# Survey vehicle for shallow seabed work

**Who and why**
- Research groups and port surveyors map the seabed in lines, then stop to inspect what they find.
- They need a torpedo-shaped autonomous underwater vehicle that cruises and hovers.
- Two people launch it from a quay or small boat.

**Targets**
- 100 m working depth in salt or fresh water; dry spaces IP68.
- Six hours at 1.5 m/s.
- Holds station, sideways and vertically, in a 0.3 m/s cross current.
- No exposed propeller blades near quays and mooring lines.
- Floats up if power fails.
- Satellite position and radio contact at the surface.
- At most 30 kg, ready to dive.
- Fits our transport box: 2,300 x 200 x 400 mm inside (length, width, height).

**Handling loads**
- Anything standing above the body: 200 N sideways, 600 N upward.
- Side-mounted sonar: 2 kN knock along the body.
- Stern: 200 N lift.

**Must carry**
- Two side-scan transducers, 360 x 38 x 14 mm, looking 30 degrees below level.
- Acoustic modem, 55 mm across and 99 mm long, facing up.
- Relocation pinger, 29 x 105 mm, facing up.
- Altimeter, 40 x 65 mm, facing down.
- User payload of 1.3 kg in a dry space of at least 150 x 80 x 45 mm, with 12 V at 1 A and USB. Fitting it must not upset fore-and-aft trim.

**Use**
- Charging, data transfer and switching off without opening a dry space.

**Making and cost**
- Ten a year.
- Build cost below €30,000 without the acoustic instruments.
- The maker is a small subsea-instrument workshop. Two technicians assemble each vehicle, and no single part may need more than €3,000 of tooling.

**Design reasoning**

## What the numbers ask for

At 100 m the water presses with 1.0 MPa. A body 2 m long and 150 mm across, broadside to 0.3 m/s, feels about ½ x 1,025 x 0.3² x 0.30 = 14 N. At 1.5 m/s ahead, with a drag coefficient of 0.6 to allow for openings and fittings, it feels about 12 N. Six hours from 750 Wh leaves 125 W for everything.

## A dry middle and wet ends

One dry body over the full length would put five propeller shafts through rotating seals and weld tunnel mouths into a pressure wall. I keep only the middle 835 mm dry. Nose and tail are flooded fairings, and the motors run in water on plastic bushes. Every seal on the hull is then static, which also saves cost and labour.

Three 204 mm bays, for two batteries and the payload, set the hull's length. At that length a 180 mm hull displaces 6.5 litres more, and the ballast to sink it brings 26 kg to over 32. I choose 150 mm.

## Hovering without fins

Fins give no force at rest. Guarded thrusters outside, 66 mm across on each side, make the vehicle 282 mm wide against the box's 200. So four 60 mm tunnels cross the fairings, one lateral and one vertical at each end. Their axes stand 70 mm apart, which leaves 4 mm between the 66 mm liners.

Each tunnel should give about 12 N. The lateral pair gives 24 N. The vertical pair gives about 21 N without pitching, because the stern one has the longer lever. Ideal flow needs 0.03 N·m for 12 N at 4,000 rpm; real blades need several times that, and the motor is rated 0.15 N·m and peaks at 0.22. The thrust puts 0.3 MPa on a bush flange.

The main propeller, 76 mm across in a 78 mm duct, gives about 0.35 x 1,025 x 58.3² x 0.076⁴ = 41 N at 3,500 rpm. Ideal flow needs 0.17 N·m; the motor is rated 0.5 and peaks at 0.65. Its thrust washer bears at 0.8 MPa. All five drives are direct.

That torque heels a finless hull. With about 2.4 N·m of righting moment, 0.5 N·m means 12 degrees. Nine cambered vanes in the duct's exit should take back two thirds and leave about 4.

## The pressure hull

The tube is 6061-T6, 5.5 mm thick. Its ideal buckling pressure is 2 x 69,000 / 0.91 x (5.5/144.5)³ = 8 MPa. A steel tube of equal buckling strength weighs 6 kg more and breaks the mass limit. The mouths decide against a thinner wall: their 143.5 mm entry leaves 3.25 mm, and the screw countersinks take 2.4 of that.

Bosses and pads for mast and sonar are turned and welded in. Only then are the mouths bored and the bosses reamed, so welding cannot spoil a fit. Each turned end cap carries two piston O-rings and eight fitting ports. Its 12 mm plate sees 1.24 x (56/12)² = 27 MPa before the holes raise it. Zinc anodes protect the caps; none reaches the thrusters, so these hold no aluminium.

## Fairings, foam and trim

The shells are ABS, nearly weightless in water, with 9 mm walls and solid blocks that seat the tunnel liners. Injection moulds break the tooling limit, and laminated shells need bonded and bored blocks. At ten a year I mill them. Each fairing splits at axis height, so the thrusters lift out.

Four foam blocks bring the vehicle level and about 0.35 kg light in the sea. Six steel plates in two keel pockets trim it; acetal spacers replace them for fresh water.

## Mast and sonar

The nylon mast reaches 176 mm above the hull, with antenna, strobe and compass potted solid in its head. A stainless stem is bonded 42 mm deep into it and held by a nut inside the hull. If the stem alone takes the 200 N push at the very top, its first glue groove sees 30 N·m / 155 mm³ = 195 MPa, just below the roughly 205 MPa yield of 316. A 600 N pull puts 0.3 MPa on the bond.

Each sonar bar sits on two welded 16 mm pads. The front one fits closely and takes the knock; the rear one stands in a slot. The knock puts about 39 MPa on the front pocket, and transducer polyurethane is a rubber that gives way well below that. So the bar's maker moulds a glass-epoxy insert, 54 x 28 mm, into this pocket. Two steel ones would add 0.1 kg so far forward that the bow dips by about 8 degrees. The lead has its own sealed stem, which the bar does not touch.

## Processes for ten vehicles

- Shafts, stems, bells and bearing tubes are turned from 316.
- Spiders, duct, tunnel propellers, mast and battery cups are printed in nylon powder, which needs no tools.
- Rack plates and tray are laser-cut aluminium.
- The main propeller is cast bronze from a small wax die.

One thruster design serves all four tunnels, to hold down cost.

## Rack, power and cables

Batteries hang under a tray and boards stand on it. The rack is screwed to the front cap and slides out on nylon runners, clocked by two guide rails. The third bay holds a 1.3 kg steel bar, which a payload replaces.

Bought items are two 21.6 V, 17.4 Ah packs, motor kits, speed controllers, computer, connectors and instruments. Each pack is fused by itself. A brake resistor takes what the motors return.

Wet leads run in channels beside the tunnels. Only 9 mm stays free under a lateral liner and a plug is 16 mm across, so the leads go in first. Mast and sonar plugs pass through their bosses and can be wired on the bench.

## Assembly and service

The welded, bored and coated hull gets guide rails, mast and sonar. The front cap brings in the rack; the small plugs are fitted at the rear mouth before that cap closes. The lower shells take the sensors, the main thruster and the leads, then the vertical thrusters and last the lateral ones. They are screwed to the caps and plugged in before the upper shells close over them. Changing a lead that passes under a lateral liner therefore means lifting that thruster.

A socket in the keel charges the packs and carries data. A magnet passed over the crown switches the vehicle on or off.

## Check against the brief

**Size and mass:** met, at 2,018 x 170 x 326 mm against 2,300 x 200 x 400 and about 26 kg against 30, so 13 kg for each of two people.

**Depth and IP68:** the tube has eightfold margin on ideal buckling; seals and caps are to be pressure-tested.

**Endurance:** 752 Wh against an estimated 110 W gives 6.8 hours; to be tested.

**Station keeping:** 24 N against 14 N sideways, and 21 N against 17 N vertically, where the 0.35 kg of buoyancy adds to the current; to be tested, since cross flow weakens tunnel thrust.

**Guarded blades:** met; all turn inside tunnels or the duct, though a loose line can still be drawn in. The buyer must say whether that calls for grilles, which the model lacks.

**Floating up:** to be confirmed in a tank. The reserve is 0.35 kg in the sea and just under 0.2 kg in fresh water. There is no drop weight, so after a larger leak the vehicle must drive itself up. A leak that also cuts the power leaves it on the seabed; closing that gap takes a weight that drops without power.

**Surface contact:** to be tested. The mast stands about 270 mm behind the centre of gravity, so the stern dips as it emerges, and the stern thruster may have to hold it up. The antenna's height above salt and fresh water is still to be calculated.

**Handling loads:** to be tested. The mast has little margin at 200 N, which shallower glue grooves would raise; 600 N upward is easy for its bond. Modem and pinger stand above the hull too, and a pull on them goes through a 6 mm acetal deck into four inserts in ABS; deck and inserts still need their sums for 600 N and 200 N. The 2 kN knock puts about 39 MPa on the glass-epoxy in the sonar bar's front pocket, against over 200 MPa in compression. The insert's flat face alone then hands it to the polyurethane at 2,000 N / 1,130 mm² = 1.8 MPa. That bond is the weak spot, not the pad, so a bar must take the 2 kN before release. At the stern, 200 N along a single upright duct arm is about 5.5 MPa; the screwed joint between tail and hull sees about 120 N·m, so up to about 400 N on one M4 screw and 15 MPa on its ABS.

**Instruments:** met; all four kinds fit and face as asked, the bars 30 degrees below level, the others in openings 1 mm wider than themselves.

**Payload:** met for mass, supplies and room, with 174 mm between the cups, 88 mm between the guide rails and about 60 mm of height for the 150 x 80 x 45 mm asked. Fore-and-aft trim stays if the payload's weight is centred in the bay. A box of the size asked for sits at least 16 mm higher than the steel bar and costs 8% or more of the righting moment.

**Charging, data and switching off:** met, with no dry space opened.

**Volume and tooling:** the processes suit ten a year, and only the propeller needs a die. A quote must show that it stays under €3,000.

**Cost:** not costed; parts and the two technicians' hours must be priced against €30,000. Wet motors, one tunnel thruster design and mould-free shells serve it.

design.py (build123d, millimetres) builds the pieces and their assembly, and ends with product, the parts list, where each made piece names the folder of its shop programs. Its other words: bodies: what moves as one, the first standing still; joins: how the copies of a body hold; joints: a tree, each at 0 in the pose drawn; flexible: thin and springy; cables: drawn only; order: each copy with the way it comes from, and how far; show: about six seconds of the product at work; yearly: how many are made in a year; spec: the ratings, loads, sizes and flows of such a product; drives: what moves each axis; tools: tool points with their payload; balances: it walks, flies, swims or balances. Part 1 of 4:

FILE: design.py
import math
from collections import namedtuple
from functools import cache

from build123d import *


# ---------------------------------------------------------------- fasteners
PITCH = {2.5: 0.45, 3: 0.5, 4: 0.7, 5: 0.8, 8: 1.25, 10: 1.5, 12: 1, 16: 1, 20: 1.5}
CLEAR = {2.5: 2.9, 3: 3.4, 4: 4.5, 5: 5.5, 10: 10.2}  # clearance holes
HEAD = {2.5: 4.5, 3: 5.5, 4: 7, 5: 8.5}  # ISO 4762
KEY = {2.5: 2, 3: 2.5, 4: 3, 5: 4}
FLAT_HEAD = 2.24  # ISO 10642 head, in diameters
SINK = 0.15  # countersunk heads lie this far under the skin
EDGE = 0.3  # lead-in of turned pieces
PRINT_PLAY = 0.3  # on the diameter, where a printed piece is located

# ---------------------------------------------------------------- pressure hull, for 100 m of water
R = 75
NOSE_L, HULL_L = 550, 835
HULL_BORE = 139
ENTRY_D, ENTRY_L = 143.5, 14  # the O-rings stand at 142.5 in their grooves, and pass the screw holes untouched
SEAL_D, SEAL_L, LEAD_IN, SEAT_ANGLE = 141, 40, 15, 30  # H7 seal bore; it ends in a cone that carries the cap and leads the rack in
RING_AT = 9  # ring screws, either side of a joint
HULL_RING = range(0, 360, 45)
SEAM_SPREAD = 6.5  # degrees from the seam to the ring screw on either side of it
SHELL_RING = [half + a for half in (0, 180) for a in (SEAM_SPREAD, 45, 90, 135, 180 - SEAM_SPREAD)]

# Welded bosses and pads take mast and sonar from outside; z out from their spot faces
Boss = namedtuple("Boss", "d top spigot foot entry entry_to bore grooves")
MAST_BOSS = Boss(25, 6, 21, -12, 17.5, 5.5, 16, (-1, -5))
SONAR_BOSS = Boss(18, 7, 15, -5.3, 11.5, 6.5, 10, (0.5, -3))
SPOT_H, WELD_PLAY, BEAD = 0.8, 0.2, 3
PAD_D, PAD_FROM, PAD_TO, PAD_TAP = 16, -2, 9, 7.8
PISTON_PLAY, STEM_CORD, STEM_GROOVE_W, STEM_GROOVE_H = 0.06, 1.5, 2, 1.2  # two O-rings on each stem

# M10 x 1.5 penetrator seat with O-ring 10 x 1.5
STEM_D, GLAND_D, GLAND_H, CAP_STEM_L = 10, 18, 6, 19
RECESS_D, RECESS_H = 14, 1.15
NUT_AF, NUT_H = 16, 5
LockNut = namedtuple("LockNut", "d af h")

# ---------------------------------------------------------------- end caps
SPIGOT_L, SPIGOT_PLAY, SEAL_PLAY = 18, 0.2, 0.08
CAP_BORE, PLATE_FROM, PLATE_TO = 112, 14, 26
CORD, GROOVE_W, GROOVE_D, GROOVES = 3.5, 4.7, 135.5, (21, 29)  # piston grooves for O-ring 135 x 3.5
PORT_R = 43
PORTS = [22.5 + 45 * k for k in range(8)]
RACK_SCREW_R, RACK_SCREW_ANGLES, RACK_TAP = 61.5, (-12, 45, 135, 192), 8
PULLER_R, PULLER_ANGLES, PULLER_TAP = 61, (67.5, 247.5), 10  # M5, for the handle that draws the cap
ANODE_D, ANODE_H, ANODE_TAP = 32, 11, 6.2
SOCKET_D, SOCKET_L, PLUG_L = 12, 10, 36

# ---------------------------------------------------------------- fairings; u runs from the joint away from the hull
Fairing = namedtuple("Fairing", "straight arcs lateral vertical bays screws drains vents vent_angle tongue_turn neck")
WALL, BAY_CORNER = 9, 10.5
TUNNEL_D, STAGGER, BLOCK_END = 60, 70, 40
LINER_D, LINER_L, LINER_PLAY = 66, 108, 0.2
CHANNEL_W, CHANNEL_H, CHANNEL_OVER = 16, 42, 8  # cable ways past the tunnels
CHANNEL_Y = LINER_L / 2 + LINER_PLAY - CHANNEL_W / 2
KEYWAY_W, KEYWAY_L, KEYWAY_H = 5, 44, (48, 22)  # on one side only, so that a thruster seats only the right way round
SKIRT, TONGUE_PLAY, TONGUE_H, TONGUE_FROM, TONGUE_GAP = 4, 0.1, 10, 24, 37
SEAM_GROOVE_W, SEAM_GROOVE_H = 8, 10.4
SEAM_SCREW_Z, INSERT_AT = 5, 4.5
VENT_D, VENT_U, DRAIN_D = 3, 449, 6
VENT_LEAN = 20  # the other bays let their air out this many degrees to starboard of the crown
HAND_HOLE_U, HAND_HOLE_L, HAND_HOLE_W = 115, 100, 70  # in the tail's keel, round the charging plug
BRACKET_L, BRACKET_Z, BRACKET_T, BRACKET_LIP = 30, -48, 6, (3, 14)  # holds the charging socket in the middle of that hole
SERVICE_NUT, SERVICE_FLANGE, SERVICE_STEM_L = LockNut(20, 24, 3), 26, 12  # M20 x 1.5: hole and nut both pass the 16 mm plug on the socket's lead
# A ballast pocket under each lateral tunnel. Six steel plates trim it for sea water; for fresh water, spacers take their places
KEEL_L, KEEL_W, KEEL_CORNER, KEEL_FLOOR, KEEL_PLAY = 68, 64, 11, -50, 0.8
KEEL_T, KEEL_SLOTS, KEEL_PLATES, KEEL_SCREWS = 3, 5, 3, [(-22, 0), (22, 0)]
BOW_LATERAL, STERN_LATERAL = 199, 222
BOW_VERTICAL, STERN_VERTICAL = BOW_LATERAL - STAGGER, STERN_LATERAL + STAGGER  # the stern one is needed to hover level
MODEM_U, MODEM_D, MODEM_H, CAGE_H = 315, 55, 99, 25
CAGE_SCREW_D, CAGE_SCREW_Z, CAGE_SCREW_ANGLES = 4, 75, range(30, 360, 90)
PINGER_U, PINGER_D, PINGER_H, PINGER_CAP = 256, 29, 105, 6
ALTIMETER_U, ALTIMETER_D, ALTIMETER_H = 279, 40, 65
WINDOW_PLAY = 1
RIB_U, RIB_T = 354, 12
NECK_D, NECK_L, NECK_SCREW, NECK_SEAT = 32, 29, 17, 25.5  # seat of the stern tube

NOSE_ARCS = [(380, 16), (130, 28)]  # radius and turn, from the full diameter toward the tip
TAIL_ARCS = [(600, 12), (200, 27)]
TAIL_STRAIGHT = 365


def sin(degrees):
    return math.sin(math.radians(degrees))


def cos(degrees):
    return math.cos(math.radians(degrees))


def tan(degrees):
    return math.tan(math.radians(degrees))


def chain(start, arcs):
    """Tangent arcs that leave the full diameter at start: centre u, centre r, radius, first and last slope."""
    u, r, slope, out = start, R, 0, []
    for radius, turn in arcs:
        cu, cr = u - radius * sin(slope), r - radius * cos(slope)
        out.append((cu, cr, radius, slope, slope + turn))
        slope += turn
        u, r = cu + radius * sin(slope), cr + radius * cos(slope)
    return out


def on_arc(arc, slope, inset=0):
    return arc[0] + (arc[2] - inset) * sin(slope), arc[1] + (arc[2] - inset) * cos(slope)


def arc_end(arc, inset=0):
    return on_arc(arc, arc[4], inset)


SHOULDER = chain(0, NOSE_ARCS)[-1]
TIP_ARC = (arc_end(SHOULDER)[1] / cos(SHOULDER[4]), 90 - SHOULDER[4])  # closes the nose on the axis
NOSE_STRAIGHT = NOSE_L - arc_end(chain(0, [*NOSE_ARCS, TIP_ARC])[-1])[0]
TAIL_L, TAIL_END_R = arc_end(chain(TAIL_STRAIGHT, TAIL_ARCS)[-1])
OPEN = -30  # a bay that runs out through the joint

NOSE = Fairing(NOSE_STRAIGHT, chain(NOSE_STRAIGHT, [*NOSE_ARCS, TIP_ARC]), BOW_LATERAL, BOW_VERTICAL,
               bays=[(OPEN, BOW_VERTICAL - BLOCK_END), (PINGER_U, RIB_U), (RIB_U + RIB_T, NOSE_L)],
               screws=[*range(35, 156, 60), *range(244, 485, 60), 531], drains=[60, 330, 500],
               vents=[50, 347], vent_angle=90 - VENT_LEAN, tongue_turn=90, neck=False)
TAIL = Fairing(TAIL_STRAIGHT, chain(TAIL_STRAIGHT, TAIL_ARCS), STERN_LATERAL, STERN_VERTICAL,
               bays=[(OPEN, STERN_LATERAL - BLOCK_END), (STERN_VERTICAL + BLOCK_END, TAIL_L - NECK_L)],
               screws=[STERN_LATERAL + 61 * k for k in (-2, -1, 1, 2, 3, 4, 5)], drains=[338, 490],
               vents=[22, 173, 341, 490], vent_angle=90 + VENT_LEAN, tongue_turn=27, neck=True)

# sensor deck and floats
DECK_FROM, DECK_TO, DECK_W, DECK_T, DECK_CORNER = 238, RIB_U + RIB_T, 60, 6, 6
DECK_SCREWS = [(u, y) for u in (DECK_FROM + 8, RIB_U + RIB_T / 2) for y in (-22, 22)]
MODEM_SCREWS = [(x, y) for x in (-14, 14) for y in (-14, 14)]
ALTIMETER_SCREWS = [(0, -14), (0, 14)]
MODEM_LEAD_HOLE, INSERT_HOLE = 18, 9  # the modem's plug passes the deck
FLOAT_GAP, FLOAT_CORNER = 0.2, 11
NOSE_FLOAT, BOW_FLOAT = (RIB_U + RIB_T + FLOAT_GAP, 500), (272, 343)
WAIST_FLOAT, STERN_FLOAT = (26, 171), (344, 477)  # level, and 0.35 kg light in sea water
AIR_WAY_W, AIR_WAY_Z = 6, 40  # groove in the nose float, from the tip's room to the vent
LEAD_WAY_W, LEAD_WAY_R = 10, 26  # groove in the stern float; it opens above the seam, so the main motor's lead lifts out

# ---------------------------------------------------------------- tunnel thruster; z along its tunnel
POD_D = 31
SPIDER_FROM, SPIDER_TO, ARM_T, ARM_ANGLES = -22, -10, 6, (0, 120, 240)
ARM_PILOT, ARM_PILOT_L = 2.1, 8  # for thread-forming screws of 2.5
ARM_Z = (SPIDER_FROM + SPIDER_TO) / 2
TUBE_D, TUBE_FROM, TUBE_TO, FLANGE_TO = 8, -22.5, 17, -5
SMALL_BUSH = (4, 5.5, 6, 9.5, 0.75)  # bore, outside, length, flange, flange thickness
END_PLAY, RUN_PLAY, PRESS, BOND = 0.15, 0.04, 0.03, 0.04
Motor = namedtuple("Motor", "bore stator_d stator_l ring_d ring_bore ring_l gap")
SMALL_MOTOR = Motor(TUBE_D, 22.6, 21.5, 28, 26, 19, 0.4)
LEAD_OUT, TUNNEL_LEAD_D, LEAD_SLOT = 5, 3.6, 4  # the liner's slot is open to one end, so that lead and plug stay in one piece
LEAD_Z = FLANGE_TO + LEAD_OUT / 2
FIN_FROM, FIN_TO, FIN_T, FIN_MOUTH = 17, 0.5, 6.4, 3.1  # one arm's fin holds the lead across the stream: its inner radius, edge, thickness and catch
BELL_FROM, BELL_SHOULDER, BELL_TO = TUBE_TO + SMALL_BUSH[4] + END_PLAY, 20, 25
COLLAR_D, COLLAR_L = 8, 5
COLLAR_TO = TUBE_FROM - SMALL_BUSH[4]
SHAFT_FROM = COLLAR_TO - COLLAR_L - 1.75
CONE_L, CONE_SCREW_R, CONE_SEAT = 20, 10, 3.5
HUB_FROM, DOME_H, HUB_SCREW_R, HUB_SEAT = 1, 11, 8.5, 3
TUNNEL_PROP_D, TUNNEL_PITCH, TUNNEL_BLADE_Z = 57.5, 70, 12
TUNNEL_BLADE = [(12, 20, 3.2), (22, 25, 2.4), (30, 29, 1.8)]  # radius, chord, thickness
BLADE_EDGE = 1

# ---------------------------------------------------------------- main thruster; z aft from the tail's end face
DUCT_FROM, DUCT_L, DUCT_BORE, DUCT_D, DUCT_WAIST, DUCT_EXIT_D = 19, 40, 78, 87, 10, 81
DUCT_SCREW_Z, DUCT_ARMS = DUCT_FROM + 5.5, (0, 90, 180, 270)
DUCT_ARM_ROWS = [(6, 13, 19, 8.5), (DUCT_BORE / 2 + 1, DUCT_SCREW_Z, 9, 5.6)]  # radius, z, chord, thickness
# Cambered vanes in the duct's exit take about two thirds of the swirl out of the race, and so of the torque that heels the hull
VANES, VANE_L, VANE_T, VANE_TURN, VANE_RING_BORE = 9, 11, 1.4, 20, 15
MAIN_PROP_D, MAIN_PITCH, MAIN_BLADE_Z, MAIN_BLADE_AT = 76, 72, 38, 40
MAIN_BLADE = [(8, 15, 3.6), (24, 25, 2.8), (40, 32, 2)]
BIG_BUSH = (6, 8, 8, 12, 1)
BIG_MOTOR = Motor(12, 35.6, 27, 43, 40, 26, 0.4)
STERN_TUBE_FROM, STATOR_SEAT, SHOULDER_D, PILOT_D, PILOT_L = -66, -38, 18, 14, 22
THRUST_D, THRUST_T, MAIN_END_PLAY = 10, 2, 0.3  # the two shoulders of the shaft set the end play
THRUST_FROM, DUCT_SPIDER_L = PILOT_L + BIG_BUSH[4], 24
SPIDER_SCREW_R, SPIDER_SCREW_ANGLES, SPIDER_SEAT, SPIDER_TAP, NECK_TAP = 12, (45, 135, 225, 315), 4, 7.5, 7.7
SPIDER_POCKET_D, SPIDER_LIP_Z = 6, 10  # the screws' pockets open outward aft of a blunt lip, and leave no feather edge in the cone
MAIN_BELL_TO = STERN_TUBE_FROM - BIG_BUSH[4] - MAIN_END_PLAY
MAIN_BELL_SHOULDER, MAIN_BELL_PLATE, MAIN_BELL_FROM, BOSS_D, SHAFT_FLAT = -70, -74, -82, 18, 0.5
SET_SCREW_Z = (MAIN_BELL_FROM + MAIN_BELL_PLATE) / 2
MAIN_HUB_FROM, MAIN_HUB_TO, MAIN_HUB_D, SHAFT_END_D = THRUST_FROM + THRUST_T, 47, 20, 5
MAIN_SHAFT_FROM, MAIN_SHAFT_TO, THREAD_L = MAIN_BELL_FROM - 1, MAIN_HUB_TO + 8, 10
PIN_D, PIN_L, PIN_Z, PIN_SLOT_H = 2, 14, MAIN_HUB_FROM + 3, 4.5
ELBOW_R, ELBOW_ANGLE, MAIN_LEAD_D = 30, 30, 5.5  # where the main motor's lead leaves
CLIP_U, CLIP_L, CLIP_WALL, CLIP_FOOT, CLIP_MOUTH = 478, 10, 2, 24, 4.6  # keeps that lead off the rotor

# ---------------------------------------------------------------- mast and sonar; z out from their seats on the hull
MAST_AT = 697  # aft of the front joint
FOOT_FROM, FOOT_L, FOOT_W, FOOT_H = -25, 80, 34, 9.5
FOOT_GAP = 0.3  # the stem's collar seats first; the foot's saddle only clocks the mast
MAST_ROWS = [(FOOT_H, -17.5, 53, 27), (30, -15.5, 52, 26), (38, -13, 51.5, 23), (161, -1, 45, 17)]  # height, leading edge, trailing edge, thickness
HEAD_FROM, HEAD_H, HEAD_NOSE, HEAD_TAIL = MAST_ROWS[-1][0], 8, (10, 15), (65, 9)  # the head's plan: centre and radius of each end
HEAD_WALL, HEAD_FLOOR, MAST_CAP_H = 2.5, 3, 8
MAST_SPIGOT_D, MAST_SPIGOT_TO, STEM_BORE, MAST_BORE, MAST_BORE_TOP = 14, 50, 8, 9, 13
STEM_COLLAR_D, STEM_COLLAR_TO = 22, 8
MAST_NUT, MAST_TIP, MAST_THREAD_L = LockNut(16, 19, 2.5), -16.5, 6.5  # M16 x 1, inside the hull: it draws the collar onto the boss
GLUE_KEYS, GLUE_KEY_W, GLUE_KEY_D = (26, 34, 42), 3, 12.4  # rings of epoxy lock the spigot in the mast
ANTENNA_X, ANTENNA_SIZE, STROBE_X, STROBE_D = 30, (18, 14, 4), 60, 12
# The antenna stands on a brass ground plane. That lies on two ledges, and all leads run beneath it
GROUND_FROM, GROUND_TO, GROUND_T, LEDGE_W, LEDGE_H = 8, 52, 0.5, 2, 2.6
FEED_Y, FEED_SIZE, HEAD_LEAD_Z = 1.8, (6, 4, 2.9), 1.4
COMPASS_X, COMPASS_SIZE = 2.5, (8, 8, 3)
SONAR_AT, SONAR_FROM, SONAR_L, SONAR_W, SONAR_T = 135, -95, 360, 38, 14
SONAR_ANGLES = (210, -30)
SONAR_LIFT, SADDLE_D = 2.5, 52
SONAR_FACE_L, SONAR_FACE_W, SONAR_SEAM = 244, 16, 0.6  # the acoustic window, between the screws
# The bar fits over both pads, which take every knock: closely on the front one, in a slot on the rear one
SONAR_PADS, SONAR_SLOT, PAD_PLAY = (-50, 220), 2, 0.4
SONAR_INSERT_W = 28  # a hard insert lines the front pocket, and spreads the knock over the bar's polyurethane
SLEEVE_D, SLEEVE_BORE, SLEEVE_L, SLEEVE_FLANGE, SLEEVE_T, SLEEVE_PLAY = 7, 4.3, 4.3, 12, 1, 1  # the screws are tightened on steel
SEAT_FREE = 0.5  # the bar bears on its pads alone
# The bar's lead is potted into a steel stem of its own, and is free between them, so the bar puts no load on the seal
SONAR_COLLAR_D, SONAR_COLLAR_TO, SONAR_TIP, SONAR_BORE, SONAR_POTTING_TO, SONAR_LEAD_D = 14, 8.5, -8.3, 4, 0, 1.8
CIRCLIP_Z, CIRCLIP_GROOVE_D, CIRCLIP_GROOVE_W, CIRCLIP_T = -7.1, 9.6, 1.1, 1  # DIN 471 10 x 1, inside the hull
MAST_LEAD_D, MAST_LEADS = 1.6, {"strobe": -2.7, "compass": -0.9, "wireless": 0.9, "satellite": 2.7}  # side by side in the stem
BEND = 3.4  # bend radius of all leads, in their diameters

# ---------------------------------------------------------------- rack; x aft of the front joint
RACK_RING_D, RACK_RING_T, RACK_WINDOW = 136, 4, (54, 94, -26)  # window: radius, width, sill
# Only nylon touches the bore: four ramped runners on the patch plate, and two ramped skids on each cup
RUNNER_R, RUNNER_W, RUNNER_SEAT, RUNNER_SCREW_R, RUNNER_ANGLES = 69, 12, 64, 58, (-60, 35, 145, 240)
RUNNER_T, RUNNER_NOSE, RUNNER_TAIL = 4, 14, 8
SKID_R, SKID_W, SKID_ANGLE, SKID_RAMP = 68.5, 5, 20, (2.5, 6)
# Two rails of box tube, bonded along the wall, clock the rack from the mouth on and enclose the sonar leads; their bore passes the plugs
GUIDE_FROM, GUIDE_TO, GUIDE_R, GUIDE_W, GUIDE_H, GUIDE_WALL, GUIDE_CORNER = 50, 760, 68.8, 20, 12, 1.5, 1
GUIDE_TIP, GUIDE_POINT, GUIDE_HATCH, GUIDE_PLAY = 4, 30, 24, 0.7  # the pointed end; the hatch runs aft from the sonar's stem; play on each side
NOTCH_R, NOTCH_W = 49, 30  # the patch plate passes the mast's nut and leads
PATCH_WINDOW, PATCH_WINDOW_Z = (60, 14), 3
# Each lead of mast and sonar has a screw-on plug of its own, which passes its boss: SMC coaxial (10-32 UNF) or circular M5 x 0.5
Connector = namedtuple("Connector", "d pitch")
COAX, SIGNAL = Connector(4.83, 0.794), Connector(5, 0.5)
HULL_LEADS = {"port": (COAX, -40, -23), "starboard": (COAX, 40, -23), "satellite": (COAX, 33, 18), "wireless": (COAX, 17, 18),
              "compass": (SIGNAL, -17, 18), "strobe": (SIGNAL, -33, 18)}  # kind, y, z
JACK_AF, JACK_COLLAR, JACK_FRONT, JACK_BACK, JACK_PLUG_D, JACK_PLUG_FROM, JACK_PLUG_TO = 7, 2, 7, 7, 6.5, 3, 18
BRAKE_Z, BRAKE_SIZE, BRAKE_BASE, BRAKE_HOLES = -21, (27.3, 14, 14.8), (28, 2), [(-9.15, -9.9), (9.15, 9.9)]  # aluminium-clad resistor, 25 W pattern
PATCH_Z = 38  # a mixed-contact D-sub connector, shell size C, takes all leads of the rear cap
DSUB_FLANGE, DSUB_HOLES, DSUB_SHELL, DSUB_BODY, DSUB_CUT = (69.3, 12.5, 1), 63.5, (54.8, 7.9), (56, 10.6, 12), (57, 11.6)
POST_AF, POST_H, POST_TAP, DSUB_PLUG_H = 5.5, 6, 4.5, 15
RAIL, RAIL_Y, RAIL_Z, RAIL_L, RAIL_TAP = 10, 55, -1, 700, 13.5
RAIL_FROM = SEAL_L + RACK_RING_T
TRAY_FROM, TRAY_TO, TRAY_W, TRAY_T, TRAY_Z = 88, 730, 120, 3, RAIL_Z + RAIL / 2
TRAY_SCREWS = range(123, 724, 150)
TRAY_TOP = TRAY_Z + TRAY_T
STANDOFF_D, STANDOFF_L, PCB_T, PCB_INSET = 4.2, 10, 1.6, 4
BOARD_Z = TRAY_Z + STANDOFF_L
BOARDS = {"Sonar board": (226, 0, 80, 50), "Attitude unit": (293, -24, 44, 34), "Radio module": (293, 24, 44, 34), "Computer": (377, 0, 85, 56),
          "Control board": (472, 0, 90, 76), "Power board": (592, 0, 140, 88)}  # x, y, length, width
COMPUTER_HOLES, COMPUTER_HOLE_D = [(x, y) for x in (-19, 39) for y in (-24.5, 24.5)], 2.7  # Raspberry Pi pattern 58 x 49, for M2.5
TRAY_WINDOWS = [(226, 56, 30), (387, 42, 30), (472, 66, 56), (559, 50, 64), (625, 50, 64)]  # x, length, width
ESC_SIZE, ESC_LUGS = (44, 24, 10), 52
ESC_AT = [(140, 30), (140, -30), (698, -30), (698, 30), (698, 0)]  # bow lateral, bow vertical, stern lateral, stern vertical, main
CELL_PITCH, CELL_R, CELL_ROWS, CELL_TOP_Z = 18.6, 9.6, (5, 4, 3), -19
PACK_L, BAY_X, BAY_PITCH, PACK_LEAD = 204, 197, 212, (-12, 38)  # three like bays under the tray: two packs, then the payload
CUP_L, CUP_END, CUP_WALL, CUP_PLAY, CUP_SCREW_Y, CUP_PILOT = 18, 3, 2.5, 0.2, 46.5, 2.3  # the screws stand clear of the boards
CUP_WINDOW = (76, 7)
FORK_W, FORK_SILL, FORK_CORNER = 70, -36, 10  # the payload's cups are open above, under the controllers' screws
LEAD_WAY_D = 22  # passes an XT60 plug
WEIGHT_W, WEIGHT_H, WEIGHT_Z = 40, 20, -50.5
PROBE_SIZE, PROBE_Y, PROBE_HOLES, PROBE_PLUG = (22, 30), -52, [(-6, 10.5), (6, 10.5)], (0, 0)
REED_R, REED_ANGLE, REED_L = 61, 67, 36

# Sockets on the maker's boards, from each board's centre
POWER_SOCKETS = {"pack 1": (-57, -28.5), "pack 2": (-57, -5.5), "charger": (-59, 18), "switch": (-59, 30), "control": (32, 37), "payload": (56, 30),
                 "brake": (37, -39.8), **{f"esc {k + 1}": (58, -29 + 11 * k) for k in range(5)}}
PACK_FUSES = [(-36, POWER_SOCKETS[f"pack {k}"][1]) for k in (1, 2)]
CONTROL_SOCKETS = {"esc 1": (-27, -32), "esc 2": (-13, -32), "esc 3": (1, -32), "esc 4": (15, -32), "esc 5": (29, -32),
                   "modem": (-26, 32), "altimeter": (-10, 32), "depth": (6, 32), "strobe": (21, 32),
                   "computer": (-39, -9), "leak 1": (-39, 14), "power": (39, -9), "leak 2": (39, 14)}


# ================================================================ places
def frame(origin, x_dir, z_dir):
    return Location(Plane(origin=origin, x_dir=x_dir, z_dir=z_dir))


def radial(z, angle, r):
    """On a cylinder about Z: z outward, x along the cylinder."""
    return frame((r * cos(angle), r * sin(angle), z), (0, 0, 1), (cos(angle), sin(angle), 0))


def polar(r, angle, z=0):
    return Pos(r * cos(angle), r * sin(angle), z)


FLIP = Rot(180, 0, 0)
SUNK = Pos(0, 0, -SINK)
RACK = Pos(NOSE_L, 0, R)
NOSE_AT = RACK * Rot(0, 0, 180)
TAIL_AT = RACK * Pos(HULL_L, 0, 0)
CAP_IN_SHELL = frame((0, 0, 0), (0, -1, 0), (-1, 0, 0))  # z into the hull, y up
FRONT, REAR = NOSE_AT * CAP_IN_SHELL, TAIL_AT * CAP_IN_SHELL
STERN = TAIL_AT * frame((TAIL_L, 0, 0), (0, 1, 0), (1, 0, 0))
MAST_SEAT = radial(MAST_AT, 90, R - SPOT_H)
SONAR_SEATS = [radial(SONAR_AT, angle, R - SPOT_H) for angle in SONAR_ANGLES]
BOSS_SEATS = [(MAST_SEAT, MAST_BOSS), *((seat, SONAR_BOSS) for seat in SONAR_SEATS)]
PAD_SEATS = [seat * Pos(x, 0, 0) for seat in SONAR_SEATS for x in SONAR_PADS]
PULLER_HOLES = [polar(PULLER_R, angle, -SPIGOT_L) * FLIP for angle in PULLER_ANGLES]
HULL_HOLES = [radial(z, angle, R) for z in (RING_AT, HULL_L - RING_AT) for angle in HULL_RING]
CAP_HOLES = [radial(RING_AT, a, ENTRY_D / 2) for a in HULL_RING] + [radial(-RING_AT, a, R - WALL) for a in SHELL_RING]
NECK_HOLES = [radial(-NECK_SCREW, angle, NECK_D / 2) for angle in (90, 270)]
ARM_HOLES = [radial(ARM_Z, angle, LINER_D / 2) for angle in ARM_ANGLES]
DUCT_HOLES = [radial(DUCT_SCREW_Z, angle, DUCT_D / 2) for angle in DUCT_ARMS]
RAIL_ENDS = [frame((0, 0, 0), (0, 1, 0), (-1, 0, 0)), frame((RAIL_L, 0, 0), (0, 1, 0), (1, 0, 0))]
BAYS = [Pos(BAY_X + k * BAY_PITCH, 0, 0) for k in range(3)]
*PACK_AT, PAYLOAD_AT = BAYS
CUP_AT = [bay * Rot(0, 0, turn) * Pos(-PACK_L / 2 - CUP_END, 0, 0) for bay in BAYS for turn in (0, 180)]
CUP_HOLES = [tuple((cup * Pos(CUP_L / 2, y, 0)).position)[:2] for cup in CUP_AT for y in (-CUP_SCREW_Y, CUP_SCREW_Y)]
PACK_WAYS = [tuple((pack * Pos(*PACK_LEAD, 0)).position)[:2] for pack in PACK_AT]
ESC_HOLES = [(x + side * ESC_LUGS / 2, y) for x, y in ESC_AT for side in (-1, 1)]
RAIL_HOLES = [(x, y) for x in TRAY_SCREWS for y in (-RAIL_Y, RAIL_Y)]


def port(angle):
    """A seat on a cap's wet face, z toward the water."""
    return polar(PORT_R, angle, PLATE_FROM) * FLIP


def ring_holes(side):
    """Ring screws of the upper (1) or lower (-1) shell."""
    return [CAP_IN_SHELL * radial(-RING_AT, a, R) for a in SHELL_RING if side * sin(a) > 0]


def skin(f, u):
    """Radius and slope of a fairing at u."""
    for arc in f.arcs:
        if f.straight < u <= arc_end(arc)[0]:
            slope = math.degrees(math.asin((u - arc[0]) / arc[2]))
            return on_arc(arc, slope)[1], slope
    return R, 0


def seam_holes(f):
    """Seam screws, square to the skin."""
    holes = []
    for u in f.screws:
        r, slope = skin(f, u)
        for side in (-1, 1):
            out = Vector(0, side * math.sqrt(r * r - SEAM_SCREW_Z**2), SEAM_SCREW_Z)
            holes.append(Location(Plane(origin=out + Vector(u, 0, 0), z_dir=out / r * cos(slope) + Vector(sin(slope), 0, 0))))
    return holes


def vent_holes(f):
    return [CAP_IN_SHELL * radial(-u, f.vent_angle, skin(f, u)[0]) for u in f.vents]


def keyways(f):
    """The two ends and the depth of the keyway of the lateral and of the vertical thruster."""
    return [((f.lateral, LEAD_Z), (f.lateral, -KEYWAY_L), KEYWAY_H[0]), ((f.vertical, 0), (f.vertical, KEYWAY_L), KEYWAY_H[1])]


def keel(f):
    """The floor of a ballast pocket, z toward the water."""
    return Pos(f.lateral, 0, KEEL_FLOOR) * FLIP


def board_holes(name):
    if name == "Computer":
        return COMPUTER_HOLES
    length, width = BOARDS[name][2:]
    columns = (-1, 0, 1) if name == "Power board" else (-1, 1)
    return [(sx * (length / 2 - PCB_INSET), sy * (width / 2 - PCB_INSET)) for sx in columns for sy in (-1, 1)]


def on_tray(name):
    return [(BOARDS[name][0] + x, BOARDS[name][1] + y) for x, y in board_holes(name)]


BOARD_POSTS, COMPUTER_POSTS = [at for name in BOARDS if name != "Computer" for at in on_tray(name)], on_tray("Computer")
STANDOFF_HOLES = BOARD_POSTS + COMPUTER_POSTS


# ================================================================ shared features
UP = (Align.CENTER, Align.CENTER, Align.MIN)
DOWN = (Align.CENTER, Align.CENTER, Align.MAX)
CUT = Mode.SUBTRACT


def section(*points):
    """A half section through (radius, z) points, to revolve about Z."""
    with BuildSketch(Plane.XZ) as sketch:
        Polygon(*points, align=None)
    return sketch.sketch


def drill_depth(d, thread):
    return thread + 2 * PITCH[d]


def tapped(d, thread):
    """The room of a blind tapped hole, from z = 0 down."""
    core, floor = (d - PITCH[d]) / 2, -drill_depth(d, thread)
    with BuildPart() as hole:
        revolve(section((0, 1), (0, floor - 0.6 * core), (core, floor), (core, -thread), (d / 2, -thread), (d / 2, 1)), Axis.Z)
    return hole.part


def countersink_d(d):
    return FLAT_HEAD * d + 2 * SINK


def countersunk(d, depth):
    """The room of a hole for an ISO 10642 screw, from z = 0 down."""
    rim, r = countersink_d(d) / 2, CLEAR[d] / 2
    with BuildPart() as hole:
        revolve(section((0, 0.5), (0, -depth), (r, -depth), (r, r - rim), (rim + 0.5, 0.5)), Axis.Z)
    return hole.part


def hexagon(across_flats, z=0):
    with BuildSketch(Plane.XY.offset(z)) as sketch:
        RegularPolygon(across_flats / 2, 6, major_radius=False)
    return sketch.sketch


# ================================================================ fairings
def meridian(f, inset, start, turn=90):
    """The fairing's line, inset under the skin, from u = start until its slope reaches turn."""
    with BuildLine() as line:
        Line((start, R - inset), (f.straight, R - inset))
        for arc in (a for a in f.arcs if a[3] < turn):
            RadiusArc(on_arc(arc, arc[3], inset), on_arc(arc, min(arc[4], turn), inset), arc[2] - inset)
    return line.wire()


def plan(f, inset=0, start=0):
    """Half of the fairing's plan, closed along the axis."""
    u, r = arc_end(f.arcs[-1], inset)
    with BuildSketch() as sketch:
        with BuildLine():
            add(meridian(f, inset, start))
            Polyline(*([(u, r)] if f.neck else []), (u, 0), (start, 0), (start, R - inset))
        make_face()
    return sketch.sketch


def room(f, first, last, inset=WALL, corner=BAY_CORNER):
    """The half section of the inside between two stations, with round corners."""
    with BuildSketch() as sketch:
        add(plan(f, inset, OPEN))
        with Locations((first, 0)):
            Rectangle(last - first, R, align=Align.MIN, mode=Mode.INTERSECT)
        corners = [v for v in sketch.vertices() if v.Y > 1 and v.X > 0 and min(abs(v.X - first), abs(v.X - last)) < 1e-4]
        if corner:
            fillet(corners, corner)
    return sketch.sketch


def bays(f):
    with BuildSketch() as sketch:
        for first, last in f.bays:
            add(room(f, first, last))
        if f.neck:
            with Locations((TAIL_L - NECK_L - 1, 0)):
                Rectangle(2 * NECK_L, NECK_D / 2, align=Align.MIN)
    return sketch.sketch


def seam_band(f, inset, width):
    """Strips that follow the seam on both sides and stop short of the lateral tunnel."""
    middle = inset + width / 2
    outer = meridian(f, middle, f.lateral + TONGUE_GAP, f.tongue_turn)
    with BuildSketch() as sketch:
        with Locations(((TONGUE_FROM + f.lateral - TONGUE_GAP) / 2, R - middle)):
            SlotCenterToCenter(f.lateral - TONGUE_GAP - TONGUE_FROM, width)
        if f.neck:
            SlotArc(outer, width)
        mirror(about=Plane.XZ)
        if not f.neck:
            SlotArc(Wire([*outer.edges(), *outer.mirror(Plane.XZ).edges()]), width)
    return sketch.sketch


def tongue(f):
    return seam_band(f, SKIRT + TONGUE_PLAY, WALL - SKIRT - TONGUE_PLAY)


def seam_groove(f):
    return seam_band(f, SKIRT, SEAM_GROOVE_W)


def channels(f):
    first, last = f.bays[0][1] - CHANNEL_OVER, f.bays[1][0] + CHANNEL_OVER
    with BuildSketch() as sketch:
        with Locations(*[((first + last) / 2, y) for y in (-CHANNEL_Y, CHANNEL_Y)]):
            SlotCenterToCenter(last - first, CHANNEL_W)
    return sketch.sketch


def deck_recess():
    with BuildSketch() as sketch:
        with Locations((DECK_FROM - LINER_PLAY, 0)):
            RectangleRounded(DECK_TO - DECK_FROM + 2 * DECK_CORNER, DECK_W + 2 * LINER_PLAY, DECK_CORNER, align=(Align.MIN, Align.CENTER))
    return sketch.sketch


def hand_hole():
    with BuildSketch() as sketch:
        with Locations((HAND_HOLE_U, 0)):
            SlotOverall(HAND_HOLE_L, HAND_HOLE_W)
    return sketch.sketch


def keel_outline(play=0):
    with BuildSketch() as sketch:
        RectangleRounded(KEEL_L - play, KEEL_W - play, KEEL_CORNER - play / 2)
    return sketch.sketch


def windows(f, side):
    """Upright openings of a shell: u and diameter."""
    if f.neck:
        return [(f.vertical, TUNNEL_D)]
    sensors = [(MODEM_U, MODEM_D), (PINGER_U, PINGER_D)] if side > 0 else [(ALTIMETER_U, ALTIMETER_D)]
    return [(f.vertical, TUNNEL_D), *((u, d + WINDOW_PLAY) for u, d in sensors)]


def shell(f, side):
    """The upper (1) or lower (-1) half of a fairing, with its ribs and tunnel block."""
    outward = UP if side > 0 else DOWN
    with BuildPart() as half:
        revolve(plan(f), Axis((0, 0, 0), (side, 0, 0)), 180)
        revolve(bays(f), Axis.X, mode=CUT)
        with Locations((f.lateral, 0, 0)):
            Cylinder(TUNNEL_D / 2, 3 * R, rotation=(90, 0, 0), mode=CUT)
            Cylinder((LINER_D + LINER_PLAY) / 2, 2 * CHANNEL_Y, rotation=(90, 0, 0), mode=CUT)
        extrude(channels(f), CHANNEL_H, dir=(0, 0, side), mode=CUT)
        for u, d in windows(f, side):
            with Locations((u, 0, 0)):
                Cylinder(d / 2, 3 * R, rotation=(0, 0, 90), mode=CUT)
        with Locations((f.vertical, 0, 0)):
            Cylinder((LINER_D + LINER_PLAY) / 2, LINER_L + 2 * LINER_PLAY, mode=CUT)
        with Locations(*ring_holes(side)):
            add(countersunk(4, WALL + 2), mode=CUT)
        if side > 0:
            extrude(seam_groove(f), SEAM_GROOVE_H, dir=(0, 0, 1), mode=CUT)
            with Locations(*seam_holes(f)):
                add(countersunk(3, SKIRT + 2), mode=CUT)
            with Locations(*vent_holes(f)):
                Cylinder(VENT_D / 2, 2 * (WALL + 3), mode=CUT)
        else:
            extrude(tongue(f), TONGUE_H, dir=(0, 0, 1))
            with Locations(*[at * Pos(0, 0, -SKIRT / 2) for at in seam_holes(f)]):
                Cylinder(2, WALL, align=DOWN, mode=CUT)  # for heat-set inserts M3
            for first, last, depth in keyways(f):
                with BuildSketch():
                    SlotArc(Edge.make_line(first, last), KEYWAY_W)
                extrude(amount=-depth, mode=CUT)
            extrude(keel(f) * keel_outline(), R, dir=(0, 0, -1), mode=CUT)
            with Locations(*[keel(f) * Pos(*at) for at in KEEL_SCREWS]):
                Cylinder(2.5, INSERT_HOLE, align=DOWN, mode=CUT)  # for heat-set inserts M4
            with Locations(*[(u, 0, 0) for u in f.drains]):
                Cylinder(DRAIN_D / 2, 2 * R, align=DOWN, mode=CUT)
        if f.neck:
            with Locations((TAIL_L - NECK_SCREW, 0, 0)):
                Cylinder(CLEAR[4] / 2, R, align=outward, mode=CUT)
                with Locations((0, 0, side * NECK_SEAT)):
                    Cylinder(4, R, align=outward, mode=CUT)
            if side < 0:
                extrude(hand_hole(), R, dir=(0, 0, -1), mode=CUT)
        elif side > 0:
            with Locations((VENT_U, 0, 0)):
                Cylinder(VENT_D / 2, R, align=UP, mode=CUT)
        else:
            extrude(deck_recess(), DECK_T, dir=(0, 0, -1), mode=CUT)
            with Locations(*[(u, y, -DECK_T) for u, y in DECK_SCREWS]):
                Cylinder(2.5, INSERT_HOLE, align=DOWN, mode=CUT)  # for heat-set inserts M4
    return half.part


def make_nose_upper_shell():
    return shell(NOSE, 1)


def make_nose_lower_shell():
    return shell(NOSE, -1)


def make_tail_upper_shell():
    return shell(TAIL, 1)


def make_tail_lower_shell():
    return shell(TAIL, -1)


def keel_blank():
    with BuildSketch() as sketch:
        add(keel_outline(KEEL_PLAY))
        with Locations(*KEEL_SCREWS):
            Circle(CLEAR[4] / 2, mode=CUT)
    return sketch.sketch


def make_keel_plate():
    with BuildPart() as plate:
        extrude(keel_blank(), KEEL_T)
    return plate.part


def make_keel_spacer():
    return make_keel_plate()


KEEL_HOLES = [Pos(x, y, R + KEEL_FLOOR) for x, y in KEEL_SCREWS]


def make_keel_cover():
    with BuildPart() as cover:
        extrude(Pos(0, 0, KEEL_SLOTS * KEEL_T) * keel_outline(KEEL_PLAY), R)
        with Locations((0, 0, KEEL_FLOOR)):
            Cylinder(R, 2 * KEEL_L, rotation=(0, 90, 0), mode=Mode.INTERSECT)
        with Locations(*KEEL_HOLES):
            add(countersunk(4, R), mode=CUT)
    return cover.part


def make_service_bracket():
    """A bridge over the hand hole; its lips stand in the hole while it is bonded."""
    lip_t, lip_h = BRACKET_LIP
    hanging, span = (Align.CENTER, Align.MAX), HAND_HOLE_W - PRINT_PLAY
    with BuildPart() as bracket:
        with BuildSketch(Plane.YZ):
            with Locations((0, BRACKET_Z + BRACKET_T)):
                Rectangle(2 * R, BRACKET_T + lip_h, align=hanging)
            Circle(R - WALL - FLOAT_GAP, mode=Mode.INTERSECT)
            with Locations((0, BRACKET_Z)):
                Rectangle(span, lip_h, align=hanging)
                Rectangle(span - 2 * lip_t, R, align=hanging, mode=CUT)
        extrude(amount=BRACKET_L / 2, both=True)
        Cylinder((SERVICE_NUT.d + PRINT_PLAY) / 2, 2 * R, mode=CUT)
    return bracket.part


def float_section(f, stations, corner=0):
    return room(f, *stations, WALL + FLOAT_GAP, corner)


def make_nose_float():
    with BuildPart() as block:
        revolve(float_section(NOSE, NOSE_FLOAT, FLOAT_CORNER), Axis.X)
        with BuildSketch(Plane.XY.offset(AIR_WAY_Z)):
            SlotCenterPoint((NOSE_FLOAT[1], 0), (VENT_U, 0), AIR_WAY_W)
        extrude(amount=R, mode=CUT)
    return block.part


def modem_way():
    with BuildSketch() as sketch:
        SlotCenterPoint((BOW_FLOAT[1], 0), (MODEM_U, 0), MODEM_D + 2 * WINDOW_PLAY)
    return sketch.sketch


def make_bow_float():
    """Foam that fills the upper nose shell beside the modem."""
    with BuildPart() as block:
        revolve(float_section(NOSE, BOW_FLOAT), Axis.X, 180)
        extrude(modem_way(), R, dir=(0, 0, 1), mode=CUT)
    return block.part


def make_waist_float():
    """Foam that fills the upper tail shell; the leads run below it."""
    with BuildPart() as block:
        revolve(float_section(TAIL, WAIST_FLOAT), Axis.X, 180)
    return block.part


def make_stern_float():
    with BuildPart() as block:
        revolve(float_section(TAIL, STERN_FLOAT), Axis.X)
        with Locations((0, 0, LEAD_WAY_R)):
            Box(2 * TAIL_L, LEAD_WAY_W, R, align=UP, mode=CUT)
    return block.part


# Holes of the sensor deck: place and screw. The altimeter hangs below, modem and pinger stand on top.
DECK_HOLES = ([(Pos(u, y, DECK_T), 4) for u, y in DECK_SCREWS] + [(Pos(ALTIMETER_U + x, y, DECK_T), 4) for x, y in ALTIMETER_SCREWS]
              + [(Pos(MODEM_U + x, y, 0) * FLIP, 4) for x, y in MODEM_SCREWS] + [(Pos(PINGER_U, 0, 0) * FLIP, 4)])


def deck_blank():
    with BuildSketch() as sketch:
        with Locations((DECK_FROM, 0)):
            RectangleRounded(DECK_TO - DECK_FROM, DECK_W, DECK_CORNER, align=(Align.MIN, Align.CENTER))
        with Locations((MODEM_U, 0)):
            Circle(MODEM_LEAD_HOLE / 2, mode=CUT)
    return sketch.sketch


def make_sensor_deck():
    with BuildPart() as deck:
        extrude(deck_blank(), DECK_T)
        for at, d in DECK_HOLES:
            with Locations(at):
                add(countersunk(d, DECK_T), mode=CUT)
    return deck.part


# ================================================================ pressure hull
def seat_cone(d):
    """The cone at the inner end of the seal bore, from a diameter to the hull's own bore."""
    return [(d / 2, SEAL_L - (d - HULL_BORE) / 2 / tan(SEAT_ANGLE)), (HULL_BORE / 2, SEAL_L)]


def hull_mouth():
    """The bore at one end of the hull, from the mouth in."""
    ramp = (ENTRY_D - SEAL_D) / 2 / tan(LEAD_IN)
    return [(ENTRY_D / 2 + 0.5, 0), (ENTRY_D / 2, 0.5 / tan(LEAD_IN)), (ENTRY_D / 2, ENTRY_L), (SEAL_D / 2, ENTRY_L + ramp), *seat_cone(SEAL_D)]


def make_hull_tube():
    with BuildPart() as tube:
        far = [(r, HULL_L - z) for r, z in hull_mouth()]
        revolve(section((R - EDGE, 0), (R, EDGE), (R, HULL_L - EDGE), (R - EDGE, HULL_L), *far, *hull_mouth()[::-1]), Axis.Z)
        with Locations(*HULL_HOLES):
            add(countersunk(4, 7), mode=CUT)
        for seat, boss in BOSS_SEATS:
            with Locations(seat):
                Cylinder((boss.d + WELD_PLAY) / 2, 2, align=UP, mode=CUT)
                Cylinder((boss.spigot + WELD_PLAY) / 2, 8, align=DOWN, mode=CUT)
        with Locations(*[seat * Pos(0, 0, PAD_FROM) for seat in PAD_SEATS]):
            Cylinder((PAD_D + WELD_PLAY) / 2, PAD_TO, align=UP, mode=CUT)
    return tube.part


def boss_outside(boss):
    """From the inner end to the rim."""
    r = boss.spigot / 2
    return [(r - 0.5, boss.foot), (r, boss.foot + 0.5), (r, 0), (boss.d / 2, 0), (boss.d / 2, boss.top)]


def boss_entry(boss):
    """From the mouth to the H7 seal bore: a lead-in for the O-rings, and no fit."""
    r = boss.entry / 2
    return [(r + EDGE, boss.top), (r, boss.top - EDGE), (r, boss.entry_to), (boss.bore / 2, boss.entry_to - (r - boss.bore / 2) / tan(LEAD_IN))]


def weld_boss(boss):
    with BuildPart() as part:
        revolve(section(*boss_outside(boss), *boss_entry(boss), (boss.bore / 2, boss.foot)), Axis.Z)
    return part.part


def make_mast_boss():
    return weld_boss(MAST_BOSS)


def make_sonar_boss():
    return weld_boss(SONAR_BOSS)

def make_sonar_pad():
    with BuildPart() as pad:
        with Locations((0, 0, PAD_FROM)):
            Cylinder(PAD_D / 2, PAD_TO - PAD_FROM, align=UP)
        chamfer(pad.edges().filter_by(GeomType.CIRCLE), EDGE)
        with Locations((0, 0, PAD_TO)):
            add(tapped(4, PAD_TAP), mode=CUT)
    return pad.part


def guide_plan():
    nose = (GUIDE_W - GUIDE_TIP) / 2 / tan(GUIDE_POINT)
    half = [(GUIDE_FROM, GUIDE_TIP / 2), (GUIDE_FROM + nose, GUIDE_W / 2), (GUIDE_TO, GUIDE_W / 2)]
    return [*((x, -y) for x, y in half), *half[::-1]]


GUIDE_BORE = GUIDE_W - 2 * GUIDE_WALL


def guide_hatch():
    with BuildSketch() as sketch:
        SlotCenterPoint((SONAR_AT + GUIDE_HATCH / 2, 0), (SONAR_AT, 0), GUIDE_BORE)
    return sketch.sketch


def make_guide_rail():
    """z = 0 is its back, on the wall. Circlip and plug are reached through the hatch."""
    with BuildPart() as rail:
        with BuildSketch(Plane.YZ.offset(GUIDE_FROM)):
            with Locations((0, GUIDE_H / 2)):
                RectangleRounded(GUIDE_W, GUIDE_H, GUIDE_CORNER)
                Rectangle(GUIDE_BORE, GUIDE_H - 2 * GUIDE_WALL, mode=CUT)
        extrude(amount=GUIDE_TO - GUIDE_FROM)
        with BuildSketch():
            Polygon(*guide_plan(), align=None)
        extrude(amount=GUIDE_H, mode=Mode.INTERSECT)
        extrude(Pos(0, 0, GUIDE_H / 2) * guide_hatch(), GUIDE_H, mode=CUT)
        with Locations((SONAR_AT, 0, 0)):
            Cylinder(GUIDE_BORE / 2, GUIDE_H, mode=CUT)
    return rail.part


def cap_wet_side():
    """The spigot that carries a fairing."""
    r = R - WALL - SPIGOT_PLAY / 2
    return [(r - 0.8, -SPIGOT_L), (r, 0.8 - SPIGOT_L), (r, EDGE), ((ENTRY_D - SPIGOT_PLAY) / 2, EDGE)]


def cap_dry_side():
    """The piston that goes into the hull, from its inner end out."""
    seal, entry = (SEAL_D - SEAL_PLAY) / 2, (ENTRY_D - SPIGOT_PLAY) / 2
    return [*seat_cone(2 * seal)[::-1], (seal, ENTRY_L), (entry, ENTRY_L - 1), (entry, EDGE)]


def make_end_cap():
    bore = CAP_BORE / 2
    with BuildPart() as cap:
        revolve(section((0, PLATE_FROM), (bore, PLATE_FROM), (bore, -SPIGOT_L), *cap_wet_side()[:-1], *cap_dry_side()[::-1], (bore, SEAL_L), (bore, PLATE_TO), (0, PLATE_TO)), Axis.Z)
        for z in GROOVES:
            revolve(section((GROOVE_D / 2, z), (R, z), (R, z + GROOVE_W), (GROOVE_D / 2, z + GROOVE_W)), Axis.Z, mode=CUT)
        with Locations(*[port(angle) for angle in PORTS]):
            CounterBoreHole(CLEAR[STEM_D] / 2, RECESS_D / 2, RECESS_H, PLATE_TO - PLATE_FROM)
        with Locations(*CAP_HOLES):
            Cylinder(2, 17, align=DOWN, mode=CUT)
        with Locations(*[polar(RACK_SCREW_R, angle, SEAL_L) for angle in RACK_SCREW_ANGLES]):
            add(tapped(4, RACK_TAP), mode=CUT)
        with Locations(*PULLER_HOLES):
            add(tapped(5, PULLER_TAP), mode=CUT)
        with Locations(Pos(0, 0, PLATE_FROM) * FLIP):
            add(tapped(4, ANODE_TAP), mode=CUT)
    return cap.part


# ================================================================ mast and sonar saddle
def hull_under_seat():
    """The hull, as a fitting on one of its seats meets it."""
    return Pos(0, 0, SPOT_H - R) * Cylinder(R, 300, rotation=(0, 90, 0), mode=Mode.PRIVATE)


def foil(height, lead, trail, thickness):
    """A strut section: an elliptic nose, and flanks that close to a 2 mm trailing edge."""
    crest = lead + 0.3 * (trail - lead)
    with BuildSketch(Plane.XY.offset(height)) as sketch:
        with BuildLine():
            EllipticalCenterArc((crest, 0), crest - lead, thickness / 2, start_angle=90, arc_size=180)
            for side in (-1, 1):
                TangentArc((crest, side * thickness / 2), (trail, side), tangent=(1, 0))
            Line((trail, -1), (trail, 1))
        make_face()
    return sketch.sketch


def head_plan(z, inset=0):
    (x0, r0), (x1, r1) = HEAD_NOSE, HEAD_TAIL
    lean = math.degrees(math.asin((r0 - r1) / (x1 - x0)))
    a, b = [(x + (r - inset) * sin(lean), (r - inset) * cos(lean)) for x, r in (HEAD_NOSE, HEAD_TAIL)]
    with BuildSketch(Plane.XY.offset(z)) as sketch:
        with BuildLine():
            ThreePointArc(a, (x0 - r0 + inset, 0), (a[0], -a[1]))
            Line((a[0], -a[1]), (b[0], -b[1]))
            ThreePointArc((b[0], -b[1]), (x1 + r1 - inset, 0), b)
            Line(b, a)
        make_face()
    return sketch.sketch


HEAD_Z = HEAD_FROM + HEAD_FLOOR


def ground_plan(inset, over=0):
    """The length of the head that the ground plane covers."""
    with BuildSketch() as sketch:
        add(head_plan(0, inset))
        with Locations(((GROUND_FROM + GROUND_TO) / 2, 0)):
            Rectangle(GROUND_TO - GROUND_FROM + 2 * over, FOOT_W, mode=Mode.INTERSECT)
    return sketch.sketch


def ledges(over=0):
    with BuildPart() as pair:
        with BuildSketch(Plane.XY.offset(HEAD_Z)):
            add(ground_plan(HEAD_WALL / 2, over))
            add(head_plan(0, HEAD_WALL + LEDGE_W + over), mode=CUT)
        extrude(amount=LEDGE_H)
    return pair.part


def ground_blank():
    with BuildSketch() as sketch:
        add(ground_plan(HEAD_WALL + PRINT_PLAY))
        with Locations((ANTENNA_X, FEED_Y)):
            Rectangle(FEED_SIZE[0] + PRINT_PLAY, FEED_SIZE[1] + PRINT_PLAY, mode=CUT)
    return sketch.sketch


def make_ground_plane():
    with BuildPart() as plane:
        extrude(ground_blank(), GROUND_T)
    return plane.part


def mast_bore(d):
    """The way of the leads, from the stem to the head."""
    with BuildPart() as bore:
        for x, z in ((0, MAST_SPIGOT_TO), (MAST_BORE_TOP, HEAD_Z + 1)):
            with BuildSketch(Plane.XY.offset(z)):
                with Locations((x, 0)):
                    Circle(d / 2)
        loft()
    return bore.part


def make_mast():
    r = (MAST_BOSS.d + 2 * PRINT_PLAY) / 2
    with BuildPart() as mast:
        with BuildSketch(Plane.XY.offset(FOOT_H)):
            with Locations((FOOT_FROM + FOOT_L / 2, 0)):
                RectangleRounded(FOOT_L, FOOT_W, 3)
        extrude(amount=-FOOT_H - 3)
        fillet(mast.edges().group_by(Axis.Z)[-1], 1)
        add(Pos(0, 0, FOOT_GAP) * hull_under_seat(), mode=CUT)
        loft([foil(*row) for row in MAST_ROWS], ruled=True)
        extrude(head_plan(HEAD_FROM), HEAD_H, dir=(0, 0, 1))
        extrude(head_plan(HEAD_Z, HEAD_WALL), HEAD_H, dir=(0, 0, 1), mode=CUT)
        add(ledges())
        revolve(section((0, -BEAD), (r + BEAD, -BEAD), (r + BEAD, SPOT_H), (r, SPOT_H + BEAD), (r, STEM_COLLAR_TO), (0, STEM_COLLAR_TO)), Axis.Z, mode=CUT)  # boss and weld
        Cylinder((MAST_SPIGOT_D + PRINT_PLAY) / 2, MAST_SPIGOT_TO + PRINT_PLAY, align=UP, mode=CUT)
        add(mast_bore(MAST_BORE), mode=CUT)
    return mast.part


CAP_LIP_H, CAP_LIP_T, CAP_ROOM = 1.5, 1.5, 4


def make_mast_cap():
    with BuildPart() as cap:
        extrude(head_plan(0), MAST_CAP_H, dir=(0, 0, 1))
        fillet(cap.edges().group_by(Axis.Z)[-1], 3)
        extrude(head_plan(0, HEAD_WALL + PRINT_PLAY / 2), CAP_LIP_H, dir=(0, 0, -1))
        extrude(head_plan(CAP_ROOM, HEAD_WALL + CAP_LIP_T), MAST_CAP_H, dir=(0, 0, -1), mode=CUT)
    return cap.part


def piston(boss, tip, collar_d):
    """A stem in the seal bore of its boss, from the tip to the collar that seats on the rim."""
    r = (boss.bore - PISTON_PLAY) / 2
    return [(r - 0.6, tip), (r, tip + 0.6), (r, boss.top), (collar_d / 2, boss.top)]


def stem_grooves(boss):
    root = boss.bore / 2 - STEM_GROOVE_H
    return [section((root, z), (boss.entry / 2, z), (boss.entry / 2, z + STEM_GROOVE_W), (root, z + STEM_GROOVE_W)) for z in boss.grooves]


def stem_spigot_end():
    r = MAST_SPIGOT_D / 2
    return [(r - 0.5, MAST_SPIGOT_TO), (r, MAST_SPIGOT_TO - 0.5), (r, STEM_COLLAR_TO), (STEM_COLLAR_D / 2, STEM_COLLAR_TO)]


def make_mast_stem():
    with BuildPart() as stem:
        revolve(section((0, MAST_TIP), *piston(MAST_BOSS, MAST_TIP, STEM_COLLAR_D), *stem_spigot_end()[::-1], (0, MAST_SPIGOT_TO)), Axis.Z)
        for groove in stem_grooves(MAST_BOSS):
            revolve(groove, Axis.Z, mode=CUT)
        with Locations(*[(0, 0, z) for z in GLUE_KEYS]):
            add(sleeve(2 * MAST_SPIGOT_D, GLUE_KEY_D, GLUE_KEY_W, UP), mode=CUT)
        Hole(STEM_BORE / 2)
    return stem.part


def mast_route(name):
    """The corners of a lead, from its part in the head, under the ground plane and down bore and stem."""
    y, z = MAST_LEADS[name], HEAD_Z + HEAD_LEAD_Z
    start = {"strobe": STROBE_X - STROBE_D / 3, "compass": COMPASS_X + COMPASS_SIZE[0] / 2}.get(name, ANTENNA_X - FEED_SIZE[0] / 2)
    return [(start, y, z), (MAST_BORE_TOP, y, z), (0, y, MAST_SPIGOT_TO + 4), (0, y, MAST_TIP - 5.7)]


HEAD_PARTS = {"Strobe": Pos(STROBE_X, 0, HEAD_Z), "Compass": Pos(COMPASS_X, 0, HEAD_Z),
              "Ground plane": Pos(0, 0, HEAD_Z + LEDGE_H), "Antenna": Pos(ANTENNA_X, 0, HEAD_Z + LEDGE_H + GROUND_T)}


def make_stem_potting():
    """Clear epoxy, cast through the stem under vacuum. It fills bore and head solid, so no wall of the mast holds pressure."""
    free, lid = 0.1, HEAD_FROM + HEAD_H
    with BuildPart() as potting:
        with Locations((0, 0, MAST_TIP)):
            Cylinder((STEM_BORE - BOND) / 2, MAST_SPIGOT_TO + 1 - MAST_TIP, align=UP)
        add(mast_bore(MAST_BORE - 2 * free))
        extrude(head_plan(HEAD_Z + free, HEAD_WALL + free), lid - CAP_LIP_H - HEAD_Z - 2 * free, dir=(0, 0, 1))
        extrude(head_plan(HEAD_Z + free, HEAD_WALL + CAP_LIP_T + free), lid + CAP_ROOM - HEAD_Z - 2 * free, dir=(0, 0, 1))
        add(ledges(free), mode=CUT)
        extrude(HEAD_PARTS["Ground plane"] * ground_plan(HEAD_WALL), GROUND_T, dir=(0, 0, 1), mode=CUT)
        for name, part in (("Antenna", make_antenna()), ("Strobe", make_strobe()), ("Compass", make_compass())):
            add(HEAD_PARTS[name] * part, mode=CUT)
        for name in MAST_LEADS:
            with BuildLine() as lead:
                FilletPolyline(*mast_route(name), radius=BEND * MAST_LEAD_D)
            with BuildSketch(Plane(origin=lead.line @ 0, z_dir=lead.line % 0)):
                Circle(MAST_LEAD_D / 2)
            sweep(mode=CUT)
    return potting.part


def make_sonar_stem():
    with BuildPart() as stem:
        revolve(section((0, SONAR_TIP), *piston(SONAR_BOSS, SONAR_TIP, SONAR_COLLAR_D), (SONAR_COLLAR_D / 2, SONAR_COLLAR_TO), (0, SONAR_COLLAR_TO)), Axis.Z)
        for groove in stem_grooves(SONAR_BOSS):
            revolve(groove, Axis.Z, mode=CUT)
        with Locations((0, 0, CIRCLIP_Z)):
            add(sleeve(SONAR_COLLAR_D, CIRCLIP_GROOVE_D, CIRCLIP_GROOVE_W, UP), mode=CUT)
        Hole(SONAR_BORE / 2)
    return stem.part


def make_sonar_potting():
    with BuildPart() as potting:
        with Locations((0, 0, SONAR_TIP)):
            Cylinder((SONAR_BORE - BOND) / 2, SONAR_POTTING_TO - SONAR_TIP, align=UP)
        Hole(SONAR_LEAD_D / 2)
    return potting.part


def sonar_sleeve_side():
    r = SLEEVE_D / 2
    return [(r - EDGE, 0), (r, EDGE), (r, SLEEVE_L), (SLEEVE_FLANGE / 2, SLEEVE_L), (SLEEVE_FLANGE / 2, SLEEVE_L + SLEEVE_T)]


def make_sonar_sleeve():
    """It stands on the pad, and its flange holds the bar down."""
    with BuildPart() as bush:
        revolve(section((0, 0), *sonar_sleeve_side(), (0, SLEEVE_L + SLEEVE_T)), Axis.Z)
        Hole(SLEEVE_BORE / 2)
    return bush.part


def make_sonar_saddle():
    with BuildPart() as saddle:
        with Locations((0, 0, SONAR_LIFT - SEAT_FREE)):
            Cylinder(SADDLE_D / 2, 10, align=DOWN)
        chamfer(saddle.edges().group_by(Axis.Z)[-1], 0.5)
        add(hull_under_seat(), mode=CUT)
        Hole(SONAR_BOSS.d / 2 + BEAD + SEAT_FREE)
    return saddle.part


# ================================================================ tunnel thruster
def make_tunnel_liner():
    inner, outer, end = TUNNEL_D / 2, LINER_D / 2, LINER_L / 2
    with BuildPart() as liner:
        Cylinder(outer, 2 * end)
        chamfer(liner.edges().filter_by(GeomType.CIRCLE), 0.5)
        Hole(inner)
        with Locations(ARM_HOLES[0]):
            Cylinder(CLEAR[2.5] / 2, 5, align=DOWN, mode=CUT)  # the key screw keeps its head proud
        with Locations(*ARM_HOLES[1:]):
            add(countersunk(2.5, 5), mode=CUT)
        with BuildSketch(Plane(radial(end, 0, 0))):
            SlotCenterToCenter(2 * (end - LEAD_Z), LEAD_SLOT)
        extrude(amount=LINER_D, mode=CUT)
    return liner.part


ARM_R = (TUNNEL_D - PRINT_PLAY) / 2
TUNNEL_ARM_ENDS = [radial(ARM_Z, angle, ARM_R) for angle in ARM_ANGLES]
CONE_SCREWS = [polar(CONE_SCREW_R, angle) for angle in (90, 270)]
HUB_SCREWS = [polar(HUB_SCREW_R, angle) for angle in (0, 180)]
